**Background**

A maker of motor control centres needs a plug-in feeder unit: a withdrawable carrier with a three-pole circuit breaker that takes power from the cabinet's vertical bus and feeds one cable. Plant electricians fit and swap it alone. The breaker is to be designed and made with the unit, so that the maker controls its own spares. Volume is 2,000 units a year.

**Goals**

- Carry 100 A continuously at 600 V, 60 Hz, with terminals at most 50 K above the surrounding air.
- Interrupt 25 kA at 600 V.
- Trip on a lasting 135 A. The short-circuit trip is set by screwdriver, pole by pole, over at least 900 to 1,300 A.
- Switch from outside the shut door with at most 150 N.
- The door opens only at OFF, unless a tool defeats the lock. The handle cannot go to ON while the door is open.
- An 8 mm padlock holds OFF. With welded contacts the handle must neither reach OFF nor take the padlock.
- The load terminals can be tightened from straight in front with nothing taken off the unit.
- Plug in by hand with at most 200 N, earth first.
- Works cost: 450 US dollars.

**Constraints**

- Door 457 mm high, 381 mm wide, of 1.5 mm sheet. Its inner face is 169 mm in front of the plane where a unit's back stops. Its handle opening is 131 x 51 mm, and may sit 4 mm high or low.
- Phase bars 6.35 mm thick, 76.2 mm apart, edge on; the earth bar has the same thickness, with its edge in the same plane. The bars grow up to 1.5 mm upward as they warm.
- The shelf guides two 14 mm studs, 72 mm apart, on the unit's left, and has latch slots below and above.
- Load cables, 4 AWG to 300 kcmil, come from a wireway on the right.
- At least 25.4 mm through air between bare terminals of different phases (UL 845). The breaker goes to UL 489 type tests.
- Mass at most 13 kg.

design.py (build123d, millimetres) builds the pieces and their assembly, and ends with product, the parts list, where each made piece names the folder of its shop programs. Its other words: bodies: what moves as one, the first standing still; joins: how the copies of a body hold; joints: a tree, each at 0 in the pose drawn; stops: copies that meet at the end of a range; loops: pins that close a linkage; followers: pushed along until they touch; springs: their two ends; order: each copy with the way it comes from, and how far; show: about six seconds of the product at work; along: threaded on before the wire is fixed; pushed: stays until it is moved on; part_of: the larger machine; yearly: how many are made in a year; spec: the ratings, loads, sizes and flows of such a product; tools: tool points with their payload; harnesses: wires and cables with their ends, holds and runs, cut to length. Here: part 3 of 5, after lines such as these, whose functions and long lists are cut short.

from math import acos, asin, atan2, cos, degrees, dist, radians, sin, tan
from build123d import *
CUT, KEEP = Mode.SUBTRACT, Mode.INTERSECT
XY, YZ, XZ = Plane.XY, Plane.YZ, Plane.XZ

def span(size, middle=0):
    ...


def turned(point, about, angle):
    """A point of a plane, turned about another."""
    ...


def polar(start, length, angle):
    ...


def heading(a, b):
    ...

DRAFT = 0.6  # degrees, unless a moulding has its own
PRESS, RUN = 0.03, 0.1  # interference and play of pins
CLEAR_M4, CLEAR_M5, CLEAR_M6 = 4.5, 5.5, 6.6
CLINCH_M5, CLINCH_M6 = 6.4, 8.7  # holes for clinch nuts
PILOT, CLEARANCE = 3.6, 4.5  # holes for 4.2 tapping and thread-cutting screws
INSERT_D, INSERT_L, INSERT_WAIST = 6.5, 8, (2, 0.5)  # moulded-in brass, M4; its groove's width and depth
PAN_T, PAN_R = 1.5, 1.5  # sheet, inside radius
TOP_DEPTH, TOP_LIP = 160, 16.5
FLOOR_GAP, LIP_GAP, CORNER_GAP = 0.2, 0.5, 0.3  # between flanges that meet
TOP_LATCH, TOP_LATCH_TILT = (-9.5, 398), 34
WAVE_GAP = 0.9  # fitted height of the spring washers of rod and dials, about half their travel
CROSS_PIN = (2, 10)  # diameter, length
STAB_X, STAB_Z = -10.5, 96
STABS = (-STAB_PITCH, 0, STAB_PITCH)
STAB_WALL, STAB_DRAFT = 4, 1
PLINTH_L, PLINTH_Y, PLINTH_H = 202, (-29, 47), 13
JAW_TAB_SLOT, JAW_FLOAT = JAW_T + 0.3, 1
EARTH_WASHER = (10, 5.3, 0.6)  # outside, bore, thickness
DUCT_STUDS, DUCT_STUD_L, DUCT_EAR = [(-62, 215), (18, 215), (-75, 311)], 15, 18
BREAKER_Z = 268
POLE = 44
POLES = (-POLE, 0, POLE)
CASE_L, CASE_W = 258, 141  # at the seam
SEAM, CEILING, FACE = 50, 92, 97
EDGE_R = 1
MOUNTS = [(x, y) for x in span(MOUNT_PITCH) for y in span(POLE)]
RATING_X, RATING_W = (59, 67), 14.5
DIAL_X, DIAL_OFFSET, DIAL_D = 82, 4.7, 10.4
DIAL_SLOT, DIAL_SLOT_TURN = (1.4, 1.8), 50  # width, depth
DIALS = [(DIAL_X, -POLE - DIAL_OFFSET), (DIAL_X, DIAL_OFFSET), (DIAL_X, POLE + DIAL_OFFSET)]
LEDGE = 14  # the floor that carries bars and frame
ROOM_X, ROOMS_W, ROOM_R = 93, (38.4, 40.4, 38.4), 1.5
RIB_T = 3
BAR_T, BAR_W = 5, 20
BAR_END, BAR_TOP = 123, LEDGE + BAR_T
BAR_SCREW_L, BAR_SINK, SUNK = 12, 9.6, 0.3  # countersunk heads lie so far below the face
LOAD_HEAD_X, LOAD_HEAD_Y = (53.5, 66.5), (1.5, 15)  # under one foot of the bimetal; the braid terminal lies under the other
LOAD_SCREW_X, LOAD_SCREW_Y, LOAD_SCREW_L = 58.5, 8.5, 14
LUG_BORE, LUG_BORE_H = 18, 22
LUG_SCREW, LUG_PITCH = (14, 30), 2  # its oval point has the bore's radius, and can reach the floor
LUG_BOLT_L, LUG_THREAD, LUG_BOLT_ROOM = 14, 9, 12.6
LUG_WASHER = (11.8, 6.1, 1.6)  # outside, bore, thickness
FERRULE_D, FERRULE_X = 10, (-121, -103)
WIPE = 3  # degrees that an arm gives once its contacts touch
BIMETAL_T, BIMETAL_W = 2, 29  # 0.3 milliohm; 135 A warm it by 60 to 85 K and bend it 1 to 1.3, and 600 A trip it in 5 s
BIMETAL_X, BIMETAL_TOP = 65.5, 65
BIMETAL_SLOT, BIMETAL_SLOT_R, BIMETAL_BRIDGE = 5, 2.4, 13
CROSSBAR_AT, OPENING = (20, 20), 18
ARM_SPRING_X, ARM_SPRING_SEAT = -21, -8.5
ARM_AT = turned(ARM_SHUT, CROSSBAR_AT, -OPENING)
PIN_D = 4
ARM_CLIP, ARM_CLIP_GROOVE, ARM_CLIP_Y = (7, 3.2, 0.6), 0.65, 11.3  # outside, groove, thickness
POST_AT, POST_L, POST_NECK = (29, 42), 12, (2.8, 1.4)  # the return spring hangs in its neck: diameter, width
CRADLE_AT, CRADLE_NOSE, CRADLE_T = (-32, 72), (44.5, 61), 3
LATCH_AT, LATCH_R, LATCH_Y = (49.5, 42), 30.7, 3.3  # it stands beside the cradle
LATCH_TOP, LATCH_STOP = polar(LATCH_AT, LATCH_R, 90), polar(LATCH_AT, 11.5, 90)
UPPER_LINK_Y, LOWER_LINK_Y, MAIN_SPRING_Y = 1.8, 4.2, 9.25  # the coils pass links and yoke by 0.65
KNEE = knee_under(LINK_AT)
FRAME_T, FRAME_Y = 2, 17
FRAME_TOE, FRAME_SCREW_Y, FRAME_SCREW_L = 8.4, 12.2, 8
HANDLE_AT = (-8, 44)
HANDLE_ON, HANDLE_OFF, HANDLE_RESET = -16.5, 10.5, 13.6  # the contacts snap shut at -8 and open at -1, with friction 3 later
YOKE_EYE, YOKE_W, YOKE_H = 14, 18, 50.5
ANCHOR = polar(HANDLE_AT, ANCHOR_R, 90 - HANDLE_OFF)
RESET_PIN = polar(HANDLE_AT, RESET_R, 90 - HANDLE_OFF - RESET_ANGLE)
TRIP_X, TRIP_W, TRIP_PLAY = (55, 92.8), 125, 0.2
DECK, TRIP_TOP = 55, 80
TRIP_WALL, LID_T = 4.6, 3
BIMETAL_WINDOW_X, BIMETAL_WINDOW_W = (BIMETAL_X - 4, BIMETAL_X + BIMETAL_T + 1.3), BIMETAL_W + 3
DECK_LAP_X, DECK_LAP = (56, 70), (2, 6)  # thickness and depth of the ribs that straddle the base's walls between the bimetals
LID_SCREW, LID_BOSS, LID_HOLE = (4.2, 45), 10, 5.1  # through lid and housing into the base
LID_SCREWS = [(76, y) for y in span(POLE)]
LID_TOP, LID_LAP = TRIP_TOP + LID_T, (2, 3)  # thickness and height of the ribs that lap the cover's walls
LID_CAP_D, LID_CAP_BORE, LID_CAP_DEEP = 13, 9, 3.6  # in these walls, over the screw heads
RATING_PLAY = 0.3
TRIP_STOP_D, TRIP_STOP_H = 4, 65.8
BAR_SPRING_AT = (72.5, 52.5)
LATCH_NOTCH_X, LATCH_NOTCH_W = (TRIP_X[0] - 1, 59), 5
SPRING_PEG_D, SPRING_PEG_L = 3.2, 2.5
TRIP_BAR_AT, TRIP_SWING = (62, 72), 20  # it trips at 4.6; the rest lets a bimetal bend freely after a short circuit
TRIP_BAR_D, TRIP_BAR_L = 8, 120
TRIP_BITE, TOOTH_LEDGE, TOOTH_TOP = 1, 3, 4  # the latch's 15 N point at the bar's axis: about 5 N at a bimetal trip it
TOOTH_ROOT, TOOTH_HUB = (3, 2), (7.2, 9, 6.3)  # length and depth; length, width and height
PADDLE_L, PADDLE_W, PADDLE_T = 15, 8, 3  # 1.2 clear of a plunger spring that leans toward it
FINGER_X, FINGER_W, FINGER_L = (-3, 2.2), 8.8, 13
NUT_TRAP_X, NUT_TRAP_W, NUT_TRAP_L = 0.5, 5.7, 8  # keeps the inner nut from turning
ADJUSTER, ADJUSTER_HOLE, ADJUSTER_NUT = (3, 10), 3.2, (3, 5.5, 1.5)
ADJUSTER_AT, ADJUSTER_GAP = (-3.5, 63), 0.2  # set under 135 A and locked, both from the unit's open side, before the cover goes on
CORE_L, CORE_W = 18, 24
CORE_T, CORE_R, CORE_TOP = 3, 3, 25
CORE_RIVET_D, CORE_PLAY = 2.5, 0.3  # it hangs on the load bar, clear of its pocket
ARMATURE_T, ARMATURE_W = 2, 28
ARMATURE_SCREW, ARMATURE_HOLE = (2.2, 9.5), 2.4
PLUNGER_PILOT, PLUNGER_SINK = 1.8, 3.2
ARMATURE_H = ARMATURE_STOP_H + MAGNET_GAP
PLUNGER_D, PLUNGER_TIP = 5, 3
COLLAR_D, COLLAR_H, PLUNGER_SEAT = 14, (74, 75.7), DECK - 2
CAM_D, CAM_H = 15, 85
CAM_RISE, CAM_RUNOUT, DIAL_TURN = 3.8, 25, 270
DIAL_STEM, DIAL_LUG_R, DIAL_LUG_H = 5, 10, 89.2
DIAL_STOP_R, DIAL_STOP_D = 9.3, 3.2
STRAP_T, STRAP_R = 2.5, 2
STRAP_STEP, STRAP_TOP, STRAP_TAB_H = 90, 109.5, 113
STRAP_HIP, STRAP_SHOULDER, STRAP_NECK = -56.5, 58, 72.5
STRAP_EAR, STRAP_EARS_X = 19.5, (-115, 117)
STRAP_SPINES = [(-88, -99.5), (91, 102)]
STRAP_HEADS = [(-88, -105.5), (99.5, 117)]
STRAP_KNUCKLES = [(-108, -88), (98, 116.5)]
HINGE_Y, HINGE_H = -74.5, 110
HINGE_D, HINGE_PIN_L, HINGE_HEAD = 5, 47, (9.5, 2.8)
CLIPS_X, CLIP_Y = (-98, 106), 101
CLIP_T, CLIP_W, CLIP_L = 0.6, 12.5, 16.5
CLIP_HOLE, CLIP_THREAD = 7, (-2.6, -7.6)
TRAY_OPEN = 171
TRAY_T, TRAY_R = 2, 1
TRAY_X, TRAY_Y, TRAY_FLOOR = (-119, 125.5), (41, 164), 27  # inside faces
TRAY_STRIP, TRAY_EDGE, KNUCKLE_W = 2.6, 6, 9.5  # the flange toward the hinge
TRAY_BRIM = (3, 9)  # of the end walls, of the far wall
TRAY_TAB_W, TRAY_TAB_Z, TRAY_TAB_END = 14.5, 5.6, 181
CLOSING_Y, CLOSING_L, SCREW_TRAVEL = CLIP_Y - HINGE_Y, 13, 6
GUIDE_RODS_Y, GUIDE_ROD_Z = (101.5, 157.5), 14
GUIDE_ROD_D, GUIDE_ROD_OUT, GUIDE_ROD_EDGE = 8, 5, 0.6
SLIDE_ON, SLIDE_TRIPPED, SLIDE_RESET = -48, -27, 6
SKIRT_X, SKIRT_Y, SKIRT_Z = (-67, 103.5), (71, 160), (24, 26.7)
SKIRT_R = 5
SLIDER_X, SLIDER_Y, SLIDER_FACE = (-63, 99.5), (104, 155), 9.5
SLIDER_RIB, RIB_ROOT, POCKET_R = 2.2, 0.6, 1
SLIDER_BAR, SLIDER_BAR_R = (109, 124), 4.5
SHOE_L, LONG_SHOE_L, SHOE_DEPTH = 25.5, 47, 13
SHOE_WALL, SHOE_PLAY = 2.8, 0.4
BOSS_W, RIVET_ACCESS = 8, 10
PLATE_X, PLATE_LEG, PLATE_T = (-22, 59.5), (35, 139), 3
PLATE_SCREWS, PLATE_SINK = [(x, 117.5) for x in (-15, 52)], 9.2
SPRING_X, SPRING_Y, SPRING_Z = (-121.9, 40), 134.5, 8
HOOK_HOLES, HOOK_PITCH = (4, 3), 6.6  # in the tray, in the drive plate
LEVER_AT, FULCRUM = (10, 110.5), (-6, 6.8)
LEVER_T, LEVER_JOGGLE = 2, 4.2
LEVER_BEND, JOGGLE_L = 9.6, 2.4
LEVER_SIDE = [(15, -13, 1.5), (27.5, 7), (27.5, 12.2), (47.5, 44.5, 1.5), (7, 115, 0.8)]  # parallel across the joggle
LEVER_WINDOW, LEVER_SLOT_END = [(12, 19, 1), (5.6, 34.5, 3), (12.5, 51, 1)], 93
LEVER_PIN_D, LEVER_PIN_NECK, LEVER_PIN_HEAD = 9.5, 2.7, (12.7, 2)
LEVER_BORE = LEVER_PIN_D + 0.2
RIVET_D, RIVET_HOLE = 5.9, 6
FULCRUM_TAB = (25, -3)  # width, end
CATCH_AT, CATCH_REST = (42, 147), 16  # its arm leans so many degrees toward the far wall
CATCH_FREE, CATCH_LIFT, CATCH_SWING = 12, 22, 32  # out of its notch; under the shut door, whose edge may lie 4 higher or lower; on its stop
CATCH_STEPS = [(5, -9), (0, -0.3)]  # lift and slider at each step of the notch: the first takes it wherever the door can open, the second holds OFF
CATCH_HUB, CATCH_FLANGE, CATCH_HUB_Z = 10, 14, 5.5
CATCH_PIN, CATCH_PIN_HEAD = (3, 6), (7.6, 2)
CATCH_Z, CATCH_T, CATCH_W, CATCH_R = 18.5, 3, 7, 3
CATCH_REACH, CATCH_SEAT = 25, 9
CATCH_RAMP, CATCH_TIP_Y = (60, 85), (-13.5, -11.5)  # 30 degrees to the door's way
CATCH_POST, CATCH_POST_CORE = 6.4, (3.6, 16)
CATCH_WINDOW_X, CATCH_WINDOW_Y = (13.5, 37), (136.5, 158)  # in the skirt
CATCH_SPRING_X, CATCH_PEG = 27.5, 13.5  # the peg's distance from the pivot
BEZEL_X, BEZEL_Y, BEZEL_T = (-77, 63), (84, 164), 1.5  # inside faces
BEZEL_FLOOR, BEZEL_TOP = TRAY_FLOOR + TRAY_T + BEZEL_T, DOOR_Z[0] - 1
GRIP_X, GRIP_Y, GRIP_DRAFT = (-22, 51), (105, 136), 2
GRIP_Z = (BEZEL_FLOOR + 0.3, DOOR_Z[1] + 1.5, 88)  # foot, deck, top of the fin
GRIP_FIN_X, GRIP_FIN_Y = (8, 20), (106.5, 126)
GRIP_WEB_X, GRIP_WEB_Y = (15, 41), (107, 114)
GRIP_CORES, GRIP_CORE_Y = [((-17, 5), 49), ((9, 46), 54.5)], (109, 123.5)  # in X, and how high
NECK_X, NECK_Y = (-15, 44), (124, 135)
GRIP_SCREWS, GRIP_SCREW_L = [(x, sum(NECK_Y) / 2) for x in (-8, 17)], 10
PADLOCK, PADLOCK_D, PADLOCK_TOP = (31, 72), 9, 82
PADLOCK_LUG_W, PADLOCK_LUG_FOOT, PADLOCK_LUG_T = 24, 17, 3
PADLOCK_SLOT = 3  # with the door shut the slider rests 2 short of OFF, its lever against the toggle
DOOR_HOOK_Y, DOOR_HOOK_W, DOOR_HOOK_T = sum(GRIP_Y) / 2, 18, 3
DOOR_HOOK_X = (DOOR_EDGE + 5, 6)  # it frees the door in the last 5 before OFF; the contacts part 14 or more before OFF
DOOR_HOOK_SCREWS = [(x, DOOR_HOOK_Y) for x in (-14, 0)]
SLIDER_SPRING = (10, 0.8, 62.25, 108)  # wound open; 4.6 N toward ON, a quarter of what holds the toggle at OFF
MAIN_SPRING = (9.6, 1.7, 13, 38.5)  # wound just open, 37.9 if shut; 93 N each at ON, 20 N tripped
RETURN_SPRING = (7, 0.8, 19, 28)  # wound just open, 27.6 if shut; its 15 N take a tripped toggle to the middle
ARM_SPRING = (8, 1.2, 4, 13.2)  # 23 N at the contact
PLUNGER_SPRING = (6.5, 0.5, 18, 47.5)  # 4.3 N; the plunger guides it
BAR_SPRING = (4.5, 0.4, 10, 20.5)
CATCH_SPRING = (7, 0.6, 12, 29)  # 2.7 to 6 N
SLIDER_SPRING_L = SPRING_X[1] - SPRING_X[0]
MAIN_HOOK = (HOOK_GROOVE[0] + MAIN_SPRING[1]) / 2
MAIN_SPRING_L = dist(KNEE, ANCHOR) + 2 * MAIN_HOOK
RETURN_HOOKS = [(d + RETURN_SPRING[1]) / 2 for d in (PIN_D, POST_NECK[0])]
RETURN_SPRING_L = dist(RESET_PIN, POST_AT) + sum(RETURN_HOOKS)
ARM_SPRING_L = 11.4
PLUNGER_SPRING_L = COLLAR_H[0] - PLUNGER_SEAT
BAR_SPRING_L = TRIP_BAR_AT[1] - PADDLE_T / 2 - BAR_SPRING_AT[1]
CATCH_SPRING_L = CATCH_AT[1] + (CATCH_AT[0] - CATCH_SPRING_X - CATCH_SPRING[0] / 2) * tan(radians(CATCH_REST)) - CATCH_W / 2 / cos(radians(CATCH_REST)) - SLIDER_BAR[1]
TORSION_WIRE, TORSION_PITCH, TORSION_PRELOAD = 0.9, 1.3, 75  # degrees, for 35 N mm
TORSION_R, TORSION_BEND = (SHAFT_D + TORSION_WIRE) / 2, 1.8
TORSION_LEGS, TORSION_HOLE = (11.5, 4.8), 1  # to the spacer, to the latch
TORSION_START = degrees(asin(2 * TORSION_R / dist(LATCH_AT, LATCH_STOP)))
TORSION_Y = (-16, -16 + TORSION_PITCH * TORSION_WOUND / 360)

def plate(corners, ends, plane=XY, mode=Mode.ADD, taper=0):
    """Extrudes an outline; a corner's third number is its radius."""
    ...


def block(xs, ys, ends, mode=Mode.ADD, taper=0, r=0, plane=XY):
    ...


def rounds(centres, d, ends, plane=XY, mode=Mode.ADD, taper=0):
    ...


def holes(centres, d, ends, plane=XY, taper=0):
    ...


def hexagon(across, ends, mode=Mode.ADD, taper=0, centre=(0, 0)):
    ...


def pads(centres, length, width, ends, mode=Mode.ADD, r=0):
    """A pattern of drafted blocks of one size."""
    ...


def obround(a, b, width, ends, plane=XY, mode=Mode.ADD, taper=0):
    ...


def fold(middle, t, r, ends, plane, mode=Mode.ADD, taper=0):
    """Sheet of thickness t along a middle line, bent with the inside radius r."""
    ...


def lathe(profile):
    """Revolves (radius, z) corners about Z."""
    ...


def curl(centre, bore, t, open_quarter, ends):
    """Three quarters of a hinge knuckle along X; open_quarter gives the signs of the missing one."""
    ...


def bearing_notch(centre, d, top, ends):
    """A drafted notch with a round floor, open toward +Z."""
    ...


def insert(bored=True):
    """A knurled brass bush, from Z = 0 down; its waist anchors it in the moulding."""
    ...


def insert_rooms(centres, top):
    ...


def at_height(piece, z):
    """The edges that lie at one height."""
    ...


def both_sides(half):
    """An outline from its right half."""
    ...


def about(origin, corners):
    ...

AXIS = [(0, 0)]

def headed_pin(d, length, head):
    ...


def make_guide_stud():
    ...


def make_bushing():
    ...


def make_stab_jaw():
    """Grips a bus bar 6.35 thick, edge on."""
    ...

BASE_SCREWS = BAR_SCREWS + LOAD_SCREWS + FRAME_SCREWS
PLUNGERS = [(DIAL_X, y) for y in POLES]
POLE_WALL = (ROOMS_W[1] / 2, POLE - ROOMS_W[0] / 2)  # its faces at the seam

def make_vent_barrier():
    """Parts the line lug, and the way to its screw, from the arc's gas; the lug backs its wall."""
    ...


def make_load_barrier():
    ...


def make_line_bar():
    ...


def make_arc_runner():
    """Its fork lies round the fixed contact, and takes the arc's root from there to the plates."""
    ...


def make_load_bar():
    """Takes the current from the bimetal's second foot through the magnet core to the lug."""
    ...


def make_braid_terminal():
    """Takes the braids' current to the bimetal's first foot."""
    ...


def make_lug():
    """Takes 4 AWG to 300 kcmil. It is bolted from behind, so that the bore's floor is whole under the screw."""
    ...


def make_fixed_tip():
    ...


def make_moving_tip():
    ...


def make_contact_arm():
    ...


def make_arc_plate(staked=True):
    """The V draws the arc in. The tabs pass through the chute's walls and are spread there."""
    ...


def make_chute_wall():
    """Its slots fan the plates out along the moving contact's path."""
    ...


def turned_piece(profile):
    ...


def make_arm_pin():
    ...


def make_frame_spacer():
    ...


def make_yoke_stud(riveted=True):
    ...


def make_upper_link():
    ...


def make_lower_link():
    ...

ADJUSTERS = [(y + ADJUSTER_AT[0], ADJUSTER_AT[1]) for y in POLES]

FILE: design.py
def make_trip_housing():
    rib, deep = DECK_LAP
    laps = (POLE_WALL[0] - TRIP_PLAY - rib / 2, POLE_WALL[1] + TRIP_PLAY + rib / 2)
    with BuildPart() as housing:
        block(TRIP_X, span(TRIP_W), (SEAM, TRIP_TOP), taper=DRAFT, r=ROOM_R)
        for ys in (span(POLE - TRIP_WALL), *[(s * (POLE + TRIP_WALL) / 2, s * (TRIP_BAR_L / 2 + 0.5)) for s in (-1, 1)]):
            block((TRIP_X[0] - RIB_T, TRIP_X[1] - RIB_T), ys, (TRIP_TOP, DECK), CUT, DRAFT, ROOM_R)
        for y in POLES:
            block(BIMETAL_WINDOW_X, span(BIMETAL_WINDOW_W, y), (DECK, SEAM), CUT, DRAFT, EDGE_R)
        rounds(LID_SCREWS, LID_BOSS, (DECK, TRIP_TOP), taper=DRAFT)
        holes(LID_SCREWS, LID_HOLE, (TRIP_TOP, SEAM), taper=DRAFT)
        holes(PLUNGERS, PLUNGER_D + 0.4, (DECK, SEAM), taper=DRAFT)
        holes(PLUNGERS, PLUNGER_SPRING[0] + 0.3, (DECK, PLUNGER_SEAT))
        pads([(sum(DECK_LAP_X) / 2, side * y) for side in (-1, 1) for y in laps], DECK_LAP_X[1] - DECK_LAP_X[0], rib, (SEAM, SEAM - deep))
        holes([(BAR_SPRING_AT[0], 0)], BAR_SPRING[0] + 0.3, (DECK, BAR_SPRING_AT[1]))
        rounds([(BAR_SPRING_AT[0], y) for y in span(2 * POLE)], TRIP_STOP_D, (DECK, TRIP_STOP_H), taper=DRAFT)  # stops of the trip bar
        bearing_notch(TRIP_BAR_AT, TRIP_BAR_D + 0.3, TRIP_TOP, span(POLE + 2 * TRIP_WALL))
        block(LATCH_NOTCH_X, span(LATCH_NOTCH_W, LATCH_Y), (DECK, SEAM), CUT, DRAFT)
    return housing.part


def make_trip_lid():
    """The cover's walls between the poles stand in its two troughs."""
    xs, (rib, high) = (TRIP_X[0] + 0.3, TRIP_X[1] - 0.3), LID_LAP
    wall = (POLE_WALL[0] - 0.7, POLE_WALL[1] + 0.7)
    with BuildPart() as lid:
        block(xs, span(TRIP_W - 1), (TRIP_TOP, LID_TOP), taper=DRAFT, r=ROOM_R)
        block((RATING_X[0] + RATING_PLAY, RATING_X[1] - RATING_PLAY), span(RATING_W - 2 * RATING_PLAY), (LID_TOP, FACE - 1), taper=DRAFT)  # shows in the cover's window
        rounds(LID_SCREWS, LID_CAP_D + 0.6 + 2 * rib, (LID_TOP, LID_TOP + high), taper=DRAFT)
        for side in (-1, 1):
            block((xs[0] + 0.2, xs[1] - 0.2), (side * (wall[0] - rib), side * (wall[1] + rib)), (LID_TOP, LID_TOP + high), taper=DRAFT)
            block(xs, [side * y for y in wall], (LID_TOP + high, LID_TOP), CUT, DRAFT)
        holes(LID_SCREWS, LID_CAP_D + 0.6, (LID_TOP + high, LID_TOP), taper=DRAFT)
        holes(LID_SCREWS, CLEARANCE, (TRIP_TOP, LID_TOP))
        for y in span(POLE):
            block(span(TRIP_BAR_D, TRIP_BAR_AT[0]), span(TRIP_WALL, y), (TRIP_TOP, TRIP_BAR_AT[1] + TRIP_BAR_D / 2 + 0.15), taper=DRAFT)
        holes(PLUNGERS + DIALS, PLUNGER_TIP + 0.25, (TRIP_TOP, LID_TOP))
    return lid.part


def make_trip_tooth(stock=0):
    """Hardened, and moulded into the trip bar by its root. Its face holds the latch, and its ledge rests on it. stock lies on the face."""
    (nose, ledge), (front, rear), root = about(TRIP_BAR_AT, [LATCH_TOP])[0], span(TOOTH_ROOT[0]), -TOOTH_ROOT[1]
    face = [(nose + 4.5, ledge + 0.2, 2), (nose - stock, ledge - TRIP_BITE), (nose - stock, ledge), (nose - TOOTH_LEDGE, ledge), (nose - TOOTH_LEDGE, TOOTH_TOP, 2)]
    with BuildPart() as tooth:
        plate(face + [(rear, TOOTH_TOP, 1), (rear, root, 1), (front, root, 1), (front, ledge + 0.2, 0.5)], span(CRADLE_T, LATCH_Y), XZ)
    return tooth.part


def make_trip_bar(drilled=True, toothed=True):
    """Each pole has a finger with a calibrating screw for its bimetal, in a trapped nut, and a paddle for its plunger."""
    with BuildPart() as bar:
        rounds(AXIS, TRIP_BAR_D, span(TRIP_BAR_L), XZ)
        for y in POLES:
            block((0, PADDLE_L), span(PADDLE_W, y), span(PADDLE_T))
            block(FINGER_X, span(FINGER_W, y + ADJUSTER_AT[0]), (0, -FINGER_L), taper=DRAFT)
            block((NUT_TRAP_X, FINGER_X[1] + 1), span(NUT_TRAP_W, y + ADJUSTER_AT[0]), (-FINGER_L, NUT_TRAP_L - FINGER_L), CUT, DRAFT)
        pads([(0, LATCH_Y)], *TOOTH_HUB[:2], (0, TOOTH_HUB[2]))
        rounds([(BAR_SPRING_AT[0] - TRIP_BAR_AT[0], 0)], SPRING_PEG_D, (0, -PADDLE_T / 2 - SPRING_PEG_L), taper=5)  # seats the spring
        if toothed:
            add(make_trip_tooth(), mode=CUT)
        if drilled:
            holes([(y, z - TRIP_BAR_AT[1]) for y, z in ADJUSTERS], ADJUSTER_HOLE, FINGER_X, YZ)
    return bar.part


def make_bimetal():
    """The pole's current runs up one leg and down the other, and bends it toward the line end. It is aged for 2 h at 350 C after bending."""
    mid, high, toe = BIMETAL_T / 2, BIMETAL_TOP - BAR_TOP, LOAD_HEAD_X[0]
    with BuildPart() as strip:
        fold([(toe, mid), (BIMETAL_X + mid, mid), (BIMETAL_X + mid, high)], BIMETAL_T, BIMETAL_T, span(BIMETAL_W), XZ)
        fillet(strip.edges().filter_by(Axis.X).group_by(Axis.Z)[-1], 3)
        plate(both_sides([(BIMETAL_SLOT / 2, 0), (BIMETAL_SLOT / 2, high - BIMETAL_BRIDGE, BIMETAL_SLOT_R)]), (toe, BIMETAL_X + BIMETAL_T), YZ, CUT)
        holes([(LOAD_SCREW_X, y) for y in span(2 * LOAD_SCREW_Y)], CLEAR_M4, (0, BIMETAL_T))
    return strip.part


def make_magnet_core():
    leg, height = (CORE_W - CORE_T) / 2, CORE_TOP - LEDGE
    with BuildPart() as core:
        fold([(-leg, height), (-leg, -CORE_T / 2), (leg, -CORE_T / 2), (leg, height)], CORE_T, CORE_R, span(CORE_L), YZ)
        holes(AXIS, CORE_RIVET_D + RUN, (-CORE_T, 0))
    return core.part


def make_armature():
    with BuildPart() as armature:
        block(span(CORE_L), span(ARMATURE_W), (0, ARMATURE_T), r=2)
        holes(AXIS, ARMATURE_HOLE, (0, ARMATURE_T))
    return armature.part


def make_plunger(drilled=True):
    """The armature is screwed to its foot, its collar turns the trip bar, and its nose rests on the dial's ramp."""
    foot, tip, (low, high) = ARMATURE_H + ARMATURE_T, CAM_H - 0.1, COLLAR_H
    r, collar, nose = PLUNGER_D / 2, COLLAR_D / 2, PLUNGER_TIP / 2
    with BuildPart() as plunger:
        lathe([(0, foot), (r, foot), (r, low), (collar, low + 0.15), (collar, high - 0.2), (nose, high), (nose, tip - 1), (0.4, tip), (0, tip)])
        if drilled:
            holes(AXIS, PLUNGER_PILOT, (foot, foot + ARMATURE_SCREW[1]))
            holes(AXIS, PLUNGER_SINK, (foot, foot + 1), taper=45)
    return plunger.part


def make_dial():
    """The helical ramp on its underside sets the plunger's height, and so the magnet's gap."""
    top, shoulder, pitch = FACE - 0.2, CEILING - WAVE_GAP, CAM_RISE * 360 / DIAL_TURN
    rim, flank = CAM_H - pitch * CAM_RUNOUT / 360, degrees(asin(DIAL_STOP_D / 2 / DIAL_STOP_R))
    with BuildPart(mode=Mode.PRIVATE) as ramp:
        with BuildLine():
            Helix(pitch, pitch * (DIAL_TURN + 2 * CAM_RUNOUT) / 360, DIAL_OFFSET, (0, 0, rim), lefthand=True)
        with BuildSketch(XZ):
            with Locations((DIAL_STEM / 2 - 0.4, rim)):
                Rectangle(CAM_D / 2 - 1, pitch - 0.2, align=(Align.MIN, Align.MAX))
        sweep(is_frenet=True)
    with BuildPart() as dial:
        rounds(AXIS, CAM_D, (shoulder, rim + 0.1), taper=DRAFT)
        add(ramp.part, rotation=(0, 0, CAM_RUNOUT - 90), mode=CUT)
        plate([(0, 0), *[polar((0, 0), DIAL_LUG_R, a) for a in (90 + flank, 90 + (360 - DIAL_TURN) / 2, 450 - DIAL_TURN - flank)]], (shoulder, DIAL_LUG_H))
        rounds(AXIS, DIAL_STEM, (shoulder, LID_TOP), taper=DRAFT)
        rounds(AXIS, PLUNGER_TIP, (shoulder, TRIP_TOP + 0.5))
        rounds(AXIS, DIAL_D, (shoulder, top), taper=DRAFT)
        obround(polar((0, 0), -DIAL_D, DIAL_SLOT_TURN), polar((0, 0), DIAL_D, DIAL_SLOT_TURN), DIAL_SLOT[0], (top, top - DIAL_SLOT[1]), mode=CUT)
    return dial.part


# ---------------------------------------------------------------- Operator
def strap(spine, ear, head, knuckle, clip_x, head_from):
    """Each pair gives the edge toward the toggle first. The notches leave the lug screws free."""
    flat, tab, leg = FACE + STRAP_T / 2, STRAP_TAB_H - STRAP_T / 2, HINGE_Y - (HINGE_D + STRAP_T) / 2
    low, hip, through = leg - STRAP_T, -CASE_W / 2 + 1, (FACE, HINGE_H + HINGE_D)
    outer = [(knuckle[1], low), (knuckle[1], STRAP_HIP, 1), (spine[1], STRAP_HIP, 1)]
    for y in span(POLE):
        a, b = span(STRAP_EAR, y)
        outer += [(spine[1], a, 1), (ear, a, 1), (ear, b, 1), (spine[1], b, 1)]
    outer += [(spine[1], STRAP_SHOULDER, 1), (head[1], STRAP_SHOULDER, 1), (head[1], STRAP_TOP, 1), (head[0], STRAP_TOP, 1)]
    inner = [(head[0], head_from, 1), (spine[0], head_from, 1), (spine[0], hip, 1), (knuckle[0], hip, 1)] if head_from else []
    with BuildPart() as band:
        fold([(STRAP_TOP, tab), (STRAP_STEP, tab), (STRAP_STEP, flat), (leg, flat), (leg, HINGE_H)], STRAP_T, STRAP_R, span(CASE_L), YZ)
        curl((HINGE_Y, HINGE_H), HINGE_D, STRAP_T, (-1, -1), knuckle)
        plate(outer + inner + [(knuckle[0], low)], through, mode=KEEP)
        holes([m for m in MOUNTS if m[0] * ear > 0], CLEAR_M6, through)
        holes([(clip_x, CLIP_Y)], CLIP_HOLE, through)
    return band.part


def make_line_strap():
    return strap(STRAP_SPINES[0], STRAP_EARS_X[0], STRAP_HEADS[0], STRAP_KNUCKLES[0][::-1], CLIPS_X[0], None)


def make_load_strap():
    return strap(STRAP_SPINES[1], STRAP_EARS_X[1], STRAP_HEADS[1], STRAP_KNUCKLES[1], CLIPS_X[1], STRAP_NECK)


def make_clip_nut():
    front, rear, crest = CLIP_T / 2, -STRAP_T - CLIP_T / 2, STRAP_TOP - CLIP_Y + 1.2
    with BuildPart() as clip:
        fold([(crest - CLIP_L, front), (crest, front), (crest, rear), (crest - CLIP_L, rear)], CLIP_T, 0.8, span(CLIP_W), YZ)
        block(span(CLIP_W / 2), (crest - 1.4, crest + 1), span(4 * STRAP_T), CUT)
        rounds(AXIS, CLIP_HOLE, (rear, CLIP_THREAD[1]))
        holes(AXIS, CLIP_HOLE + 0.6, (0, CLIP_T))
        holes(AXIS, 5.6, (0, CLIP_THREAD[0]))
        holes(AXIS, 5, CLIP_THREAD)
    return clip.part


def make_hinge_pin():
    return headed_pin(HINGE_D + 0.03, HINGE_PIN_L, HINGE_HEAD)

TRAY_FLAT = (TRAY_X[0] + TRAY_R + CORNER_GAP, TRAY_X[1] - TRAY_R - CORNER_GAP)
TRAY_KNUCKLES = [k for a, b in STRAP_KNUCKLES for k in ((max(a - CORNER_GAP - KNUCKLE_W, TRAY_FLAT[0]), a - CORNER_GAP), (b + CORNER_GAP, min(b + CORNER_GAP + KNUCKLE_W, TRAY_FLAT[1])))]


def catch_corner(lift, slide=0):
    """The corner of the catch's finger that lies deepest in the notch."""
    x, y = CATCH_AT[0] + slide, CATCH_AT[1]
    return turned((x - CATCH_REACH, y + CATCH_W / 2 + 0.05), (x, y), lift - CATCH_REST)


def make_tray():
    """Each step of the catch's notch stands square to its arm, so that a push toward ON seats it."""
    half, edge, sheet = TRAY_T / 2, TRAY_R + CORNER_GAP, (TRAY_FLOOR, TRAY_FLOOR + TRAY_T)
    strip, floor, tab, near, far = TRAY_STRIP + half, TRAY_FLOOR + half, TRAY_TAB_Z + half, TRAY_Y[0] - half, TRAY_Y[1] + half
    left, right, root, slot_edge = TRAY_X[0] - half, TRAY_X[1] + half, TRAY_FLOOR - edge, catch_corner(CATCH_FREE)[1]
    notch, tread = [], slot_edge
    for lift, slide in CATCH_STEPS:
        x, y = catch_corner(lift, slide)
        notch += [(x - (y - tread) * tan(radians(CATCH_REST - lift)), tread), (x, y)]
        tread, notch_end = y, x + CATCH_T + SLIDE_RESET + 1.5
    on, reset, slot_side = NECK_X[0] + SLIDE_ON, NECK_X[1] + SLIDE_RESET, NECK_Y[0] - 0.8
    with BuildPart() as tray:
        fold([(TRAY_EDGE, strip), (near, strip), (near, floor), (far, floor), (far, TRAY_BRIM[1])], TRAY_T, TRAY_R, TRAY_FLAT, YZ)
        fold([(left, root), (left, floor), (right, floor), (right, root)], TRAY_T, TRAY_R, (TRAY_Y[0] + edge, TRAY_Y[1] - edge), XZ)
        for x in (left, right):
            plate([(near - half, root), (near - half, TRAY_BRIM[0], 2), (far + half, TRAY_BRIM[0], 2), (far + half, root)], span(TRAY_T, x), YZ)
        for x in CLIPS_X:
            fold([(far, TRAY_BRIM[1]), (far, tab), (TRAY_TAB_END, tab)], TRAY_T, TRAY_R, span(TRAY_TAB_W, x), YZ)
        for xs in TRAY_KNUCKLES:
            block(xs, (0, TRAY_EDGE), span(TRAY_T, strip))
            curl((0, 0), 2 * TRAY_STRIP, TRAY_T, (1, 1), xs)
        block(span(FULCRUM_TAB[0], FULCRUM[0]), (FULCRUM_TAB[1], TRAY_EDGE), span(TRAY_T, strip))
        holes([FULCRUM], RIVET_HOLE, span(TRAY_T, strip))
        holes([(x, CLOSING_Y) for x in CLIPS_X], CLINCH_M5, span(TRAY_T, tab))
        holes([(y, GUIDE_ROD_Z) for y in GUIDE_RODS_Y], GUIDE_ROD_D + 0.2, (left - half, right + half), YZ)
        holes([(y, SPRING_Z) for y in span(HOOK_PITCH, SPRING_Y)], HOOK_HOLES[0], span(TRAY_T, left), YZ)
        plate([(on, slot_side), (on, slot_edge), *notch, (notch_end, tread), (notch_end, slot_edge), (reset, slot_edge), (reset, slot_side)], sheet, mode=CUT)  # the slot's ends stop the grip
    return tray.part


def make_bezel():
    """A box round the grip that closes the gap between the tray and the door's opening."""
    half, edge = BEZEL_T / 2, TRAY_R + CORNER_GAP
    (left, right), (near, far), floor, root = BEZEL_X, BEZEL_Y, BEZEL_FLOOR - half, BEZEL_FLOOR + edge
    with BuildPart() as bezel:
        fold([(near - half, BEZEL_TOP), (near - half, floor), (far + half, floor), (far + half, BEZEL_TOP)], BEZEL_T, TRAY_R, (left + edge, right - edge), YZ)
        fold([(left - half, root), (left - half, floor), (right + half, floor), (right + half, root)], BEZEL_T, TRAY_R, (near + edge, far - edge), XZ)
        for x in (left - half, right + half):
            block(span(BEZEL_T, x), (near - BEZEL_T, far + BEZEL_T), (root, BEZEL_TOP))
        block((NECK_X[0] + SLIDE_ON - 1, NECK_X[1] + SLIDE_RESET + 1), (NECK_Y[0] - 1.5, catch_corner(0)[1] + 1), span(BEZEL_T, floor), CUT, r=1)
    return bezel.part


def make_padlock_lug():
    """Stands out through the door, and takes a shackle of 8 together with the grip, at OFF."""
    half = PADLOCK_LUG_T / 2
    with BuildPart() as lug:
        fold([(-PADLOCK_LUG_FOOT, half), (-half, half), (-half, PADLOCK_TOP - BEZEL_FLOOR)], PADLOCK_LUG_T, half, span(PADLOCK_LUG_W), YZ)
        fillet(lug.edges().filter_by(Axis.Y).group_by(Axis.Z)[-1], 4)
        obround(*[(x, PADLOCK[1] - BEZEL_FLOOR) for x in span(PADLOCK_SLOT)], PADLOCK_D, (-PADLOCK_LUG_T, 0), XZ, CUT)
    return lug.part


GUIDE_ROD_L = TRAY_X[1] - TRAY_X[0] + 2 * (TRAY_T + GUIDE_ROD_OUT)


def make_guide_rod():
    return dowel(GUIDE_ROD_D, GUIDE_ROD_L, GUIDE_ROD_EDGE)


def make_rod_cap():
    r, bite = GUIDE_ROD_D / 2, 0.05
    with BuildPart() as cap:
        lathe([(r - bite, 0), (2 * r, 0), (2 * r, 0.5), (r + 1.3, 1.6), (r + 1.3, 5.3), (r, 6.5), (0, 6.8), (0, 6), (r - bite, 5.6)])
    return cap.part


def make_slider():
    """Four ribbed shoes run between the rods; the skirt closes the tray's slot."""
    up, down, rib = (SKIRT_Z[0], SLIDER_FACE), (SLIDER_FACE, SKIRT_Z[0]), SLIDER_RIB
    (left, right), (near, far), (bar_near, bar_far), post_top = SLIDER_X, SLIDER_Y, SLIDER_BAR, CATCH_HUB_Z - 0.2
    pitch, crest = (SHOE_L - rib) / 2, (up[0] - up[1]) * tan(radians(DRAFT))
    walls = [left + SHOE_L, *span(BOSS_W, PLATE_SCREWS[0][0]), *span(rib, sum(SLIDER_X) / 2), *span(BOSS_W, PLATE_SCREWS[1][0]), right - SHOE_L]
    middle, gullet = (right - left) / 2 + rib, near + SHOE_WALL + crest
    shoe = [(0, bar_far), (0, near), (SHOE_L, near), (SHOE_L, bar_near), (middle, bar_near), (middle, bar_far)]
    for k, corner in ((1, SLIDER_BAR_R), (0, 0)):
        start, end = k * pitch + rib + crest, (k + 1) * pitch - crest
        shoe += [(end, bar_far, corner), (end, gullet, POCKET_R), (start, gullet, POCKET_R), (start, bar_far)]
    with BuildPart() as slider:
        block(SKIRT_X, SKIRT_Y, SKIRT_Z, r=SKIRT_R)
        for end, hand in ((left, 1), (right, -1)):  # shoes on the first rod, and the hollow bar between them
            plate([(end + hand * x, *rest) for x, *rest in shoe], up, taper=DRAFT)
        plate([(left, far - SHOE_DEPTH), (left + SHOE_L, far - SHOE_DEPTH), (left + SHOE_L, far, 1.5), (left, far, 1.5)], up, taper=DRAFT)  # shoes on the second rod
        block((right - LONG_SHOE_L, right), (far - SHOE_WALL - crest, far), up, taper=DRAFT)
        block((right - rib - crest, right), (near, far), up, taper=DRAFT)
        for x in (right - pitch, right - 2 * pitch):
            block((x - rib, x), (far - SHOE_DEPTH - rib, far), up, taper=DRAFT)
            plate([(far - SHOE_WALL - rib, SLIDER_FACE), (far - SHOE_DEPTH - rib, SKIRT_Z[0] - 2 * rib), (far - SHOE_DEPTH - rib, SLIDER_FACE)], (x - rib, x), YZ, CUT)
        for k in (0, 1):
            block((left + k * pitch + rib, left + (k + 1) * pitch), (far - SHOE_DEPTH - rib, far - SHOE_WALL), down, CUT, DRAFT, POCKET_R)
        for xs in zip(walls[::2], walls[1::2]):
            block(xs, (bar_near + rib, bar_far - rib), down, CUT, DRAFT, SLIDER_BAR_R - rib)
        for x, y in PLATE_SCREWS:  # the bosses are cored from both sides
            for hand in (-1, 1):
                obround((x, y + hand * (BOSS_W - rib)), (x, y + hand * (BOSS_W + rib)), BOSS_W - 2 * rib, down, mode=CUT, taper=DRAFT)
        for x in span(CATCH_SPRING[0] + rib + 0.4, CATCH_SPRING_X):  # the catch spring's seat
            block(span(rib, x), (bar_far - 1, bar_far + SPRING_PEG_L), (SKIRT_Z[0], CATCH_Z - CATCH_T), taper=DRAFT)
        fillet(at_height(slider, SKIRT_Z[0]).filter_by(lambda edge: left - 1 < edge.center().X < right + 1 and near - 1 < edge.center().Y < far + 1), RIB_ROOT)
        holes([LEVER_AT], RIVET_ACCESS, (SLIDER_FACE, SKIRT_Z[1]), taper=DRAFT)
        holes(PLATE_SCREWS, PILOT, down, taper=DRAFT)
        rounds([CATCH_AT], CATCH_POST, (SKIRT_Z[0], post_top), taper=DRAFT)
        holes([CATCH_AT], CATCH_PIN[0], (post_top, CATCH_POST_CORE[1] - rib))
        holes([CATCH_AT], CATCH_POST_CORE[0], (SKIRT_Z[1], CATCH_POST_CORE[1]), taper=DRAFT)
        block(CATCH_WINDOW_X, CATCH_WINDOW_Y, SKIRT_Z, CUT, r=1)
        holes(GRIP_SCREWS, CLEAR_M4, SKIRT_Z)
        holes([(y, GUIDE_ROD_Z) for y in GUIDE_RODS_Y], GUIDE_ROD_D + SHOE_PLAY, SKIRT_X, YZ)
    return slider.part


GRIP_INSERTS = [(GRIP_SCREWS, SKIRT_Z[1] + INSERT_L), (DOOR_HOOK_SCREWS, GRIP_Z[1])]  # places, and their tops


def make_grip():
    """Its deck comes through the door's opening, and its fin stands 29 in front of the door."""
    foot, deck, top = GRIP_Z
    with BuildPart() as grip:
        block(GRIP_X, GRIP_Y, (foot, deck), taper=GRIP_DRAFT, r=4)
        block(GRIP_FIN_X, GRIP_FIN_Y, (deck, top), taper=GRIP_DRAFT, r=3.5)
        fillet(grip.edges().group_by(Axis.Z)[-1], 2)
        block(GRIP_WEB_X, GRIP_WEB_Y, (deck, PADLOCK_TOP), taper=GRIP_DRAFT, r=2)
        block(NECK_X, NECK_Y, (foot, SKIRT_Z[1]), taper=DRAFT, r=1)
        for xs, high in GRIP_CORES:
            block(xs, GRIP_CORE_Y, (foot, high), CUT, STAB_DRAFT, 2)
        for centres, z in GRIP_INSERTS:
            insert_rooms(centres, z)
        holes([PADLOCK], PADLOCK_D, GRIP_Y, XZ)
    return grip.part


def make_door_hook():
    """At OFF it passes through the door's opening; elsewhere it lies over the door. Its two screws stand outside, so that a tool defeats it."""
    with BuildPart() as hook:
        block(DOOR_HOOK_X, span(DOOR_HOOK_W, DOOR_HOOK_Y), (0, DOOR_HOOK_T), r=3)
        holes(DOOR_HOOK_SCREWS, CLEAR_M4, (0, DOOR_HOOK_T))
    return hook.part


def make_drive_plate():
    (left, right), (leg_x, leg_y), near, far = PLATE_X, PLATE_LEG, SLIDER_Y[0] - 0.5, SLIDER_BAR[1]
    with BuildPart() as drive:
        plate([(left, near, 1), (right, near, 1), (right, leg_y, 1), (leg_x, leg_y, 1), (leg_x, far, 0.5), (left, far, 1)], (0, PLATE_T))
        holes([LEVER_AT], RIVET_HOLE, (0, PLATE_T))
        holes([(SPRING_X[1] + 0.6, SPRING_Y)], HOOK_HOLES[1], (0, PLATE_T))
        holes(PLATE_SCREWS, CLEARANCE, (0, PLATE_T))
        holes(PLATE_SCREWS, PLATE_SINK, (0, PLATE_T), taper=45)
    return drive.part


def make_cam_lever():
    """Y runs from its pin on the drive plate to the slot; the waist of the window pushes the toggle."""
    mid, length, through = LEVER_T / 2, LEVER_SIDE[-1][1], (0, LEVER_JOGGLE + LEVER_T)
    low, high = span(JOGGLE_L, LEVER_BEND)
    with BuildPart() as lever:
        fold([(LEVER_SIDE[0][1], mid + LEVER_JOGGLE), (low, mid + LEVER_JOGGLE), (high, mid), (length, mid)], LEVER_T, 1, span(length), YZ)
        plate(both_sides(LEVER_SIDE), through, mode=KEEP)
        plate(both_sides(LEVER_WINDOW), through, mode=CUT)
        obround((0, LEVER_SLOT_END + LEVER_PIN_D / 2), (0, length + LEVER_PIN_D), LEVER_PIN_D + 0.3, through, mode=CUT)
        holes(AXIS, LEVER_BORE, through)
    return lever.part


def lever_rivet(grip, riveted=True):
    """A shouldered pivot, riveted over behind a sheet of that thickness."""
    head, neck, shank, top = LEVER_PIN_HEAD[0] / 2, LEVER_PIN_D / 2, RIVET_D / 2, -LEVER_PIN_NECK - LEVER_PIN_HEAD[1]
    tail = [(shank, grip), (shank + 1, grip), (shank + 0.5, grip + 1.2), (0, grip + 1.2)] if riveted else [(shank, grip + 1.9), (0, grip + 1.9)]
    with BuildPart() as rivet:
        lathe([(0, top), (head - 0.5, top), (head, top + 0.5), (head, -LEVER_PIN_NECK), (neck, -LEVER_PIN_NECK), (neck, 0), (shank, 0), *tail])
    return rivet.part


def make_fulcrum_pin():
    return lever_rivet(TRAY_T)


def make_drive_pin():
    return lever_rivet(PLATE_T)


def make_catch():
    """While the door is open its finger lies in the tray's notch and bars ON; the edge of the door's opening runs down its ramp and lifts it out."""
    mid, finger, (low, high) = CATCH_T / 2, CATCH_T / 2 - CATCH_REACH, [z - CATCH_Z for z in CATCH_RAMP]
    with BuildPart() as catch:
        fold([(0, mid), (finger, mid), (finger, low)], CATCH_T, CATCH_R, span(CATCH_W), XZ)
        plate([(CATCH_W / 2, low), (-CATCH_W / 2, low), *[(y, high, 0.8) for y in CATCH_TIP_Y]], span(CATCH_T, finger), YZ)
        rounds(AXIS, CATCH_FLANGE + 1, (0, CATCH_T))
        block(span(3, -CATCH_PEG), (-CATCH_W, 0), (0, CATCH_T), r=1)
        holes(AXIS, CATCH_SEAT, (0, CATCH_T))
    return catch.part


def make_catch_hub(staked=True):
    bore, body, flange, seat = CATCH_POST / 2 + 0.1, CATCH_HUB / 2, CATCH_FLANGE / 2, CATCH_SEAT / 2 - 0.02
    top, under, end = CATCH_HUB_Z, CATCH_Z + CATCH_T, SKIRT_Z[0] - 0.1
    tail = [(seat, under), (seat + 0.5, under), (seat, under + 0.8), (seat, end), (bore, end)] if staked else [(seat, end + 0.2), (bore, end + 0.2)]
    with BuildPart() as hub:
        lathe([(bore, top), (flange - 0.5, top), (flange, top + 0.5), (flange, top + 3), (body, top + 3), (body, CATCH_Z), (seat, CATCH_Z), *tail])
    return hub.part


def make_catch_pin():
    return headed_pin(CATCH_PIN[0] + 2 * PRESS, CATCH_PIN[1], CATCH_PIN_HEAD)


# ---------------------------------------------------------------- Springs
def ring(outside, bore, height):
    with BuildPart() as tube:
        rounds(AXIS, outside, (0, height))
        holes(AXIS, bore, (0, height))
    return tube.part


def coil(spring, length):
    return ring(spring[0], spring[0] - 2 * spring[1], length)


def hooked_coil(spring, length):
    outside, wire, coils, _ = spring
    mean = outside - wire
    with BuildPart() as tension:
        rounds(AXIS, outside, (mean - wire / 2, length - mean + wire / 2))
        holes(AXIS, mean - wire, (mean + wire, length - mean - wire))
        for z, turn in ((mean / 2, 0), (length - mean / 2, 360 * (coils % 1))):
            with Locations(Pos(0, 0, z) * Rot(0, 0, turn) * Rot(90, 0, 0)):
                Torus(mean / 2, wire / 2)
        block(span(2 * outside), span(2 * outside), (-0.05, length + 0.05), KEEP)
    return tension.part


def make_slider_spring():
    return hooked_coil(SLIDER_SPRING, SLIDER_SPRING_L)


def make_main_spring():
    return hooked_coil(MAIN_SPRING, MAIN_SPRING_L)


def make_return_spring():
    return hooked_coil(RETURN_SPRING, RETURN_SPRING_L)


def make_arm_spring():
    return coil(ARM_SPRING, ARM_SPRING_L)


def make_plunger_spring():
    return coil(PLUNGER_SPRING, PLUNGER_SPRING_L)


def torsion_legs():
    """The corners of both legs, each from the coil to its tip."""
    (first, last), (long, short), start = TORSION_Y, TORSION_LEGS, polar((0, 0), TORSION_R, TORSION_START)
    return ([(x, first, z) for x, z in (start, polar(start, long, TORSION_START + 90))],
            [(-TORSION_R, last, 0), (-TORSION_R, last, short), (-TORSION_R, LATCH_Y + CRADLE_T / 2, short)])


def make_latch_spring():
    """Wound round the latch's shaft: one leg bears on a frame spacer, the other is hooked into the latch."""
    (first, last), wall = TORSION_Y, TORSION_WIRE + 0.04
    with BuildPart() as torsion:
        rounds(AXIS, 2 * TORSION_R + wall, (first - wall / 2, last + wall / 2), XZ)
        holes(AXIS, 2 * TORSION_R - wall, (first - wall, last + wall), XZ)
        for corners in torsion_legs():
            with BuildLine() as leg:
                FilletPolyline(corners, radius=TORSION_BEND) if len(corners) > 2 else Line(*corners)
            with BuildSketch(Plane(corners[0], z_dir=Vector(corners[1]) - corners[0])):
                Circle(TORSION_WIRE / 2)
            sweep(path=leg.wire())
    return torsion.part


def make_trip_bar_spring():
    return coil(BAR_SPRING, BAR_SPRING_L)


def make_catch_spring():
    return coil(CATCH_SPRING, CATCH_SPRING_L)


# ---------------------------------------------------------------- Standard parts
def dowel(d, length, edge=0.3):
    with BuildPart() as pin:
        rounds(AXIS, d, (0, length))
        chamfer(pin.edges().filter_by(GeomType.CIRCLE), edge)
    return pin.part


def coiled_pin(length):
    with BuildPart() as pin:
        add(dowel(PIN_D, length))
        holes(AXIS, PIN_D / 2, (0, length))
    return pin.part


def make_spring_post():
    r, neck, (low, high) = PIN_D / 2, POST_NECK[0] / 2, span(POST_NECK[1], FRAME_Y + FRAME_T - MAIN_SPRING_Y)
    return turned_piece([(0, 0), (r, 0), (r, low), (neck, low), (neck, high), (r, high), (r, POST_L - 0.5), (r - 0.5, POST_L), (0, POST_L)])


def pan_screw(d, length, head, high, cross=False, point=0.6, neck=0):
    """neck: the length of a captive screw's thin shank."""
    tip = d / 10 if point > 1 else d / 2 - point
    shank = [(d / 2, -neck), (0.38 * d, -neck), (0.38 * d, 0)] if neck else [(d / 2, 0)]
    with BuildPart() as screw:
        lathe([(0, -length), (tip, -length), (d / 2, point - length), *shank, (head / 2, 0), (head / 2, high), (0, high)])
        fillet(screw.edges().filter_by(GeomType.CIRCLE).group_by(Axis.Z)[-1], 0.55 * high)
        block(span(head / 2 if cross else head + 1), span(d / 4), (high, high / 2), CUT)
        if cross:
            block(span(d / 4), span(head / 2), (high, high / 2), CUT)
    return screw.part


def tapping_screw(d, length):
    return pan_screw(d, length, 1.9 * d, 0.83 * d, True, 0.8 * d)


def make_plate_screw():
    with BuildPart() as screw:
        lathe([(0, -13), (1.2, -13), (2.1, -11.5), (2.1, -2.2), (4.2, -0.1), (4.2, 0), (0, 0)])
        block(span(10), span(1.1), (0, -1), CUT)
    return screw.part


def make_bar_screw():
    with BuildPart() as screw:
        lathe([(0, -BAR_SCREW_L), (1.6, -BAR_SCREW_L), (2, 0.4 - BAR_SCREW_L), (2, -2.48), (4.48, 0), (0, 0)])
        hexagon(2.5, (0, -1.8), CUT)
    return screw.part


def cap_screw(d, length, head, socket):
    r, edge = d / 2, d / 10
    with BuildPart() as screw:
        lathe([(0, -length), (r - edge, -length), (r, edge - length), (r, 0), (head / 2, 0), (head / 2, d - edge), (head / 2 - edge, d), (0, d)])
        hexagon(socket, (d, 0.45 * d), CUT)
    return screw.part


def round_rivet(d, grip):
    with BuildPart() as rivet:
        rounds(AXIS, 1.75 * d, (0.6 * d, -grip - 0.6 * d))
        fillet(rivet.edges().filter_by(GeomType.CIRCLE), 0.55 * d)
        holes(AXIS, 2 * d, (0, -grip))
        rounds(AXIS, d, (0, -grip))
    return rivet.part


def e_clip(outside, groove, t):
    with BuildPart() as clip:
        add(ring(outside, groove, t))
        block((0, outside), span(0.85 * groove), (0, t), CUT)
    return clip.part


def set_screw(d, length, socket, edge):
    with BuildPart() as screw:
        lathe([(0, -length), (d / 2 - edge, -length), (d / 2, edge - length), (d / 2, -edge), (d / 2 - edge, 0), (0, 0)])
        hexagon(socket, (0, -0.39 * length), CUT)
    return screw.part


def make_lug_screw():
    (d, length), point = LUG_SCREW, LUG_BORE / 2
    rim = (d / 2, point * (1 - cos(asin(d / 2 / point))) - length)
    with BuildPart() as screw:
        with BuildSketch(XZ):
            with BuildLine():
                Polyline(rim, (d / 2, -0.6), (d / 2 - 0.6, 0), (0, 0), (0, -length))
                RadiusArc(rim, (0, -length), point)
            make_face()
        revolve(axis=Axis.Z)
        hexagon(8, (0, -10), CUT)
    return screw.part


def hex_nut(d, across, high):
    with BuildPart() as nut:
        hexagon(across, (0, high))
        holes(AXIS, d, (0, high))
    return nut.part


def clinch_nut(d, hole, body, high):
    """The serrated shank bites into its hole."""
    shank = hole / 2 + 0.04
    with BuildPart() as nut:
        lathe([(d / 2, -0.9), (shank, -0.9), (shank, 0), (body / 2, 0), (body / 2, high), (d / 2, high)])
    return nut.part


# ---------------------------------------------------------------- Places
FRONT, REAR, RIGHT, LEFT, OVER = Rot(90, 0, 0), Rot(-90, 0, 0), Rot(0, 90, 0), Rot(0, -90, 0), Rot(180, 0, 0)  # where a piece's Z points
BREAKER = Pos(0, 0, BREAKER_Z) * FRONT
TRAY = Pos(0, -HINGE_H, BREAKER_Z + HINGE_Y) * Rot(90 + TRAY_OPEN, 0, 0)
STAB = Pos(STAB_X, PAN_T, STAB_Z) * REAR * Rot(0, 0, 180)
TOP = Pos(TOP_LATCH[0], -TOP_DEPTH, TOP_LATCH[1]) * FRONT


def inside(point, y=0, turn=0):
    """A place in the breaker: (X, Z) of the case, the height Y, and a turn from X toward Z."""
    return BREAKER * Pos(point[0], y, point[1]) * Rot(0, -turn, 0)


def at(frame, x=0, y=0, z=0):
    return [round(v, 3) for v in (frame * Pos(x, y, z)).position]


def way(frame, x=0, y=0, z=0):
    return [round(v, 6) for v in (frame * Pos(x, y, z)).position - frame.position]


ARMS = [inside(ARM_AT, y, WIPE - OPENING) for y in POLES]
ARM_SPRINGS = [inside(CROSSBAR_AT, y, -OPENING) * Pos(ARM_SPRING_X, 0, ARM_SPRING_SEAT) for y in POLES]
MAIN_SPRINGS = [inside(KNEE, y, heading(KNEE, ANCHOR) - 90) * Pos(0, 0, -MAIN_HOOK) for y in span(2 * MAIN_SPRING_Y)]
RETURN = inside(RESET_PIN, -MAIN_SPRING_Y, heading(RESET_PIN, POST_AT) - 90) * Pos(0, 0, -RETURN_HOOKS[0])
JAWS = [STAB * Pos(-x, -JAW_FLOAT, PLINTH_H + 0.1) for x in STABS]
HANDLE = inside(HANDLE_AT, 0, -HANDLE_OFF)
SCREW_INSERTS = [  # each with the piece that is moulded round it
    *[(BREAKER * Pos(x, y, LEDGE), "Breaker base-1") for x, y in BASE_SCREWS],
    (HANDLE * Pos(0, 0, YOKE_H + INSERT_L), "Toggle-1"),
    *[(TRAY * Pos(x, y, z), "Grip-1") for centres, z in GRIP_INSERTS for x, y in centres],
]


if __name__ == "__main__":
    guide_stud, bushing, cross_pin = make_guide_stud(), make_bushing(), ring(CROSS_PIN[0], 1.2, CROSS_PIN[1])
    breaker_nut, sheet_nut = clinch_nut(6, CLINCH_M6, 11, 4), clinch_nut(5, CLINCH_M5, 8.7, 2)
    channel_screw, grip_screw, bar_screw, frame_screw = tapping_screw(4.2, 9.5), pan_screw(4, GRIP_SCREW_L, 8, 3.1, True), make_bar_screw(), cap_screw(4, FRAME_SCREW_L, 7, 3)
    cover_stud, cover_washer, cover_nut = dowel(5, DUCT_STUD_L), ring(10, 5.3, 1), hex_nut(5, 8, 6.2)
    screw_insert, core_rivet, braid_terminal = insert(), round_rivet(CORE_RIVET_D, BAR_T + CORE_T), make_braid_terminal()
    stab_jaw, stab_screw = make_stab_jaw(), pan_screw(5, 25, 9.5, 3.7, True)
    earth_washer, earth_screw, hook_screw = ring(*EARTH_WASHER), pan_screw(5, 8, 9.5, 3.7, True), pan_screw(4, GRIP_SCREW_L, 8, 3.1, True)
    line_bar, load_bar, load_bar_screw, arc_runner = make_line_bar(), make_load_bar(), cap_screw(4, LOAD_SCREW_L, 7, 3), make_arc_runner()
    lug, lug_bolt, lug_washer, lug_screw = make_lug(), cap_screw(6, LUG_BOLT_L, 10, 5), ring(*LUG_WASHER), make_lug_screw()
    fixed_tip, moving_tip, contact_arm, ferrule = make_fixed_tip(), make_moving_tip(), make_contact_arm(), dowel(FERRULE_D, FERRULE_X[1] - FERRULE_X[0])
    arm_pin, arm_clip, arm_spring = make_arm_pin(), e_clip(*ARM_CLIP), make_arm_spring()
    arc_plate, chute_wall, vent_barrier, load_barrier = make_arc_plate(), make_chute_wall(), make_vent_barrier(), make_load_barrier()
    yoke_stud, main_spring = make_yoke_stud(), make_main_spring()
    upper_link, lower_link, frame_spacer = make_upper_link(), make_lower_link(), make_frame_spacer()
    bimetal, magnet_core, armature, plunger, plunger_spring = make_bimetal(), make_magnet_core(), make_armature(), make_plunger(), make_plunger_spring()
    dial, dial_washer, armature_screw, lid_screw = make_dial(), ring(CAM_D, DIAL_D + 0.2, WAVE_GAP - RUN), tapping_screw(*ARMATURE_SCREW), pan_screw(*LID_SCREW, 8.2, 3)
    adjuster, adjuster_nut = set_screw(*ADJUSTER, 1.5, 0.36), hex_nut(*ADJUSTER_NUT)
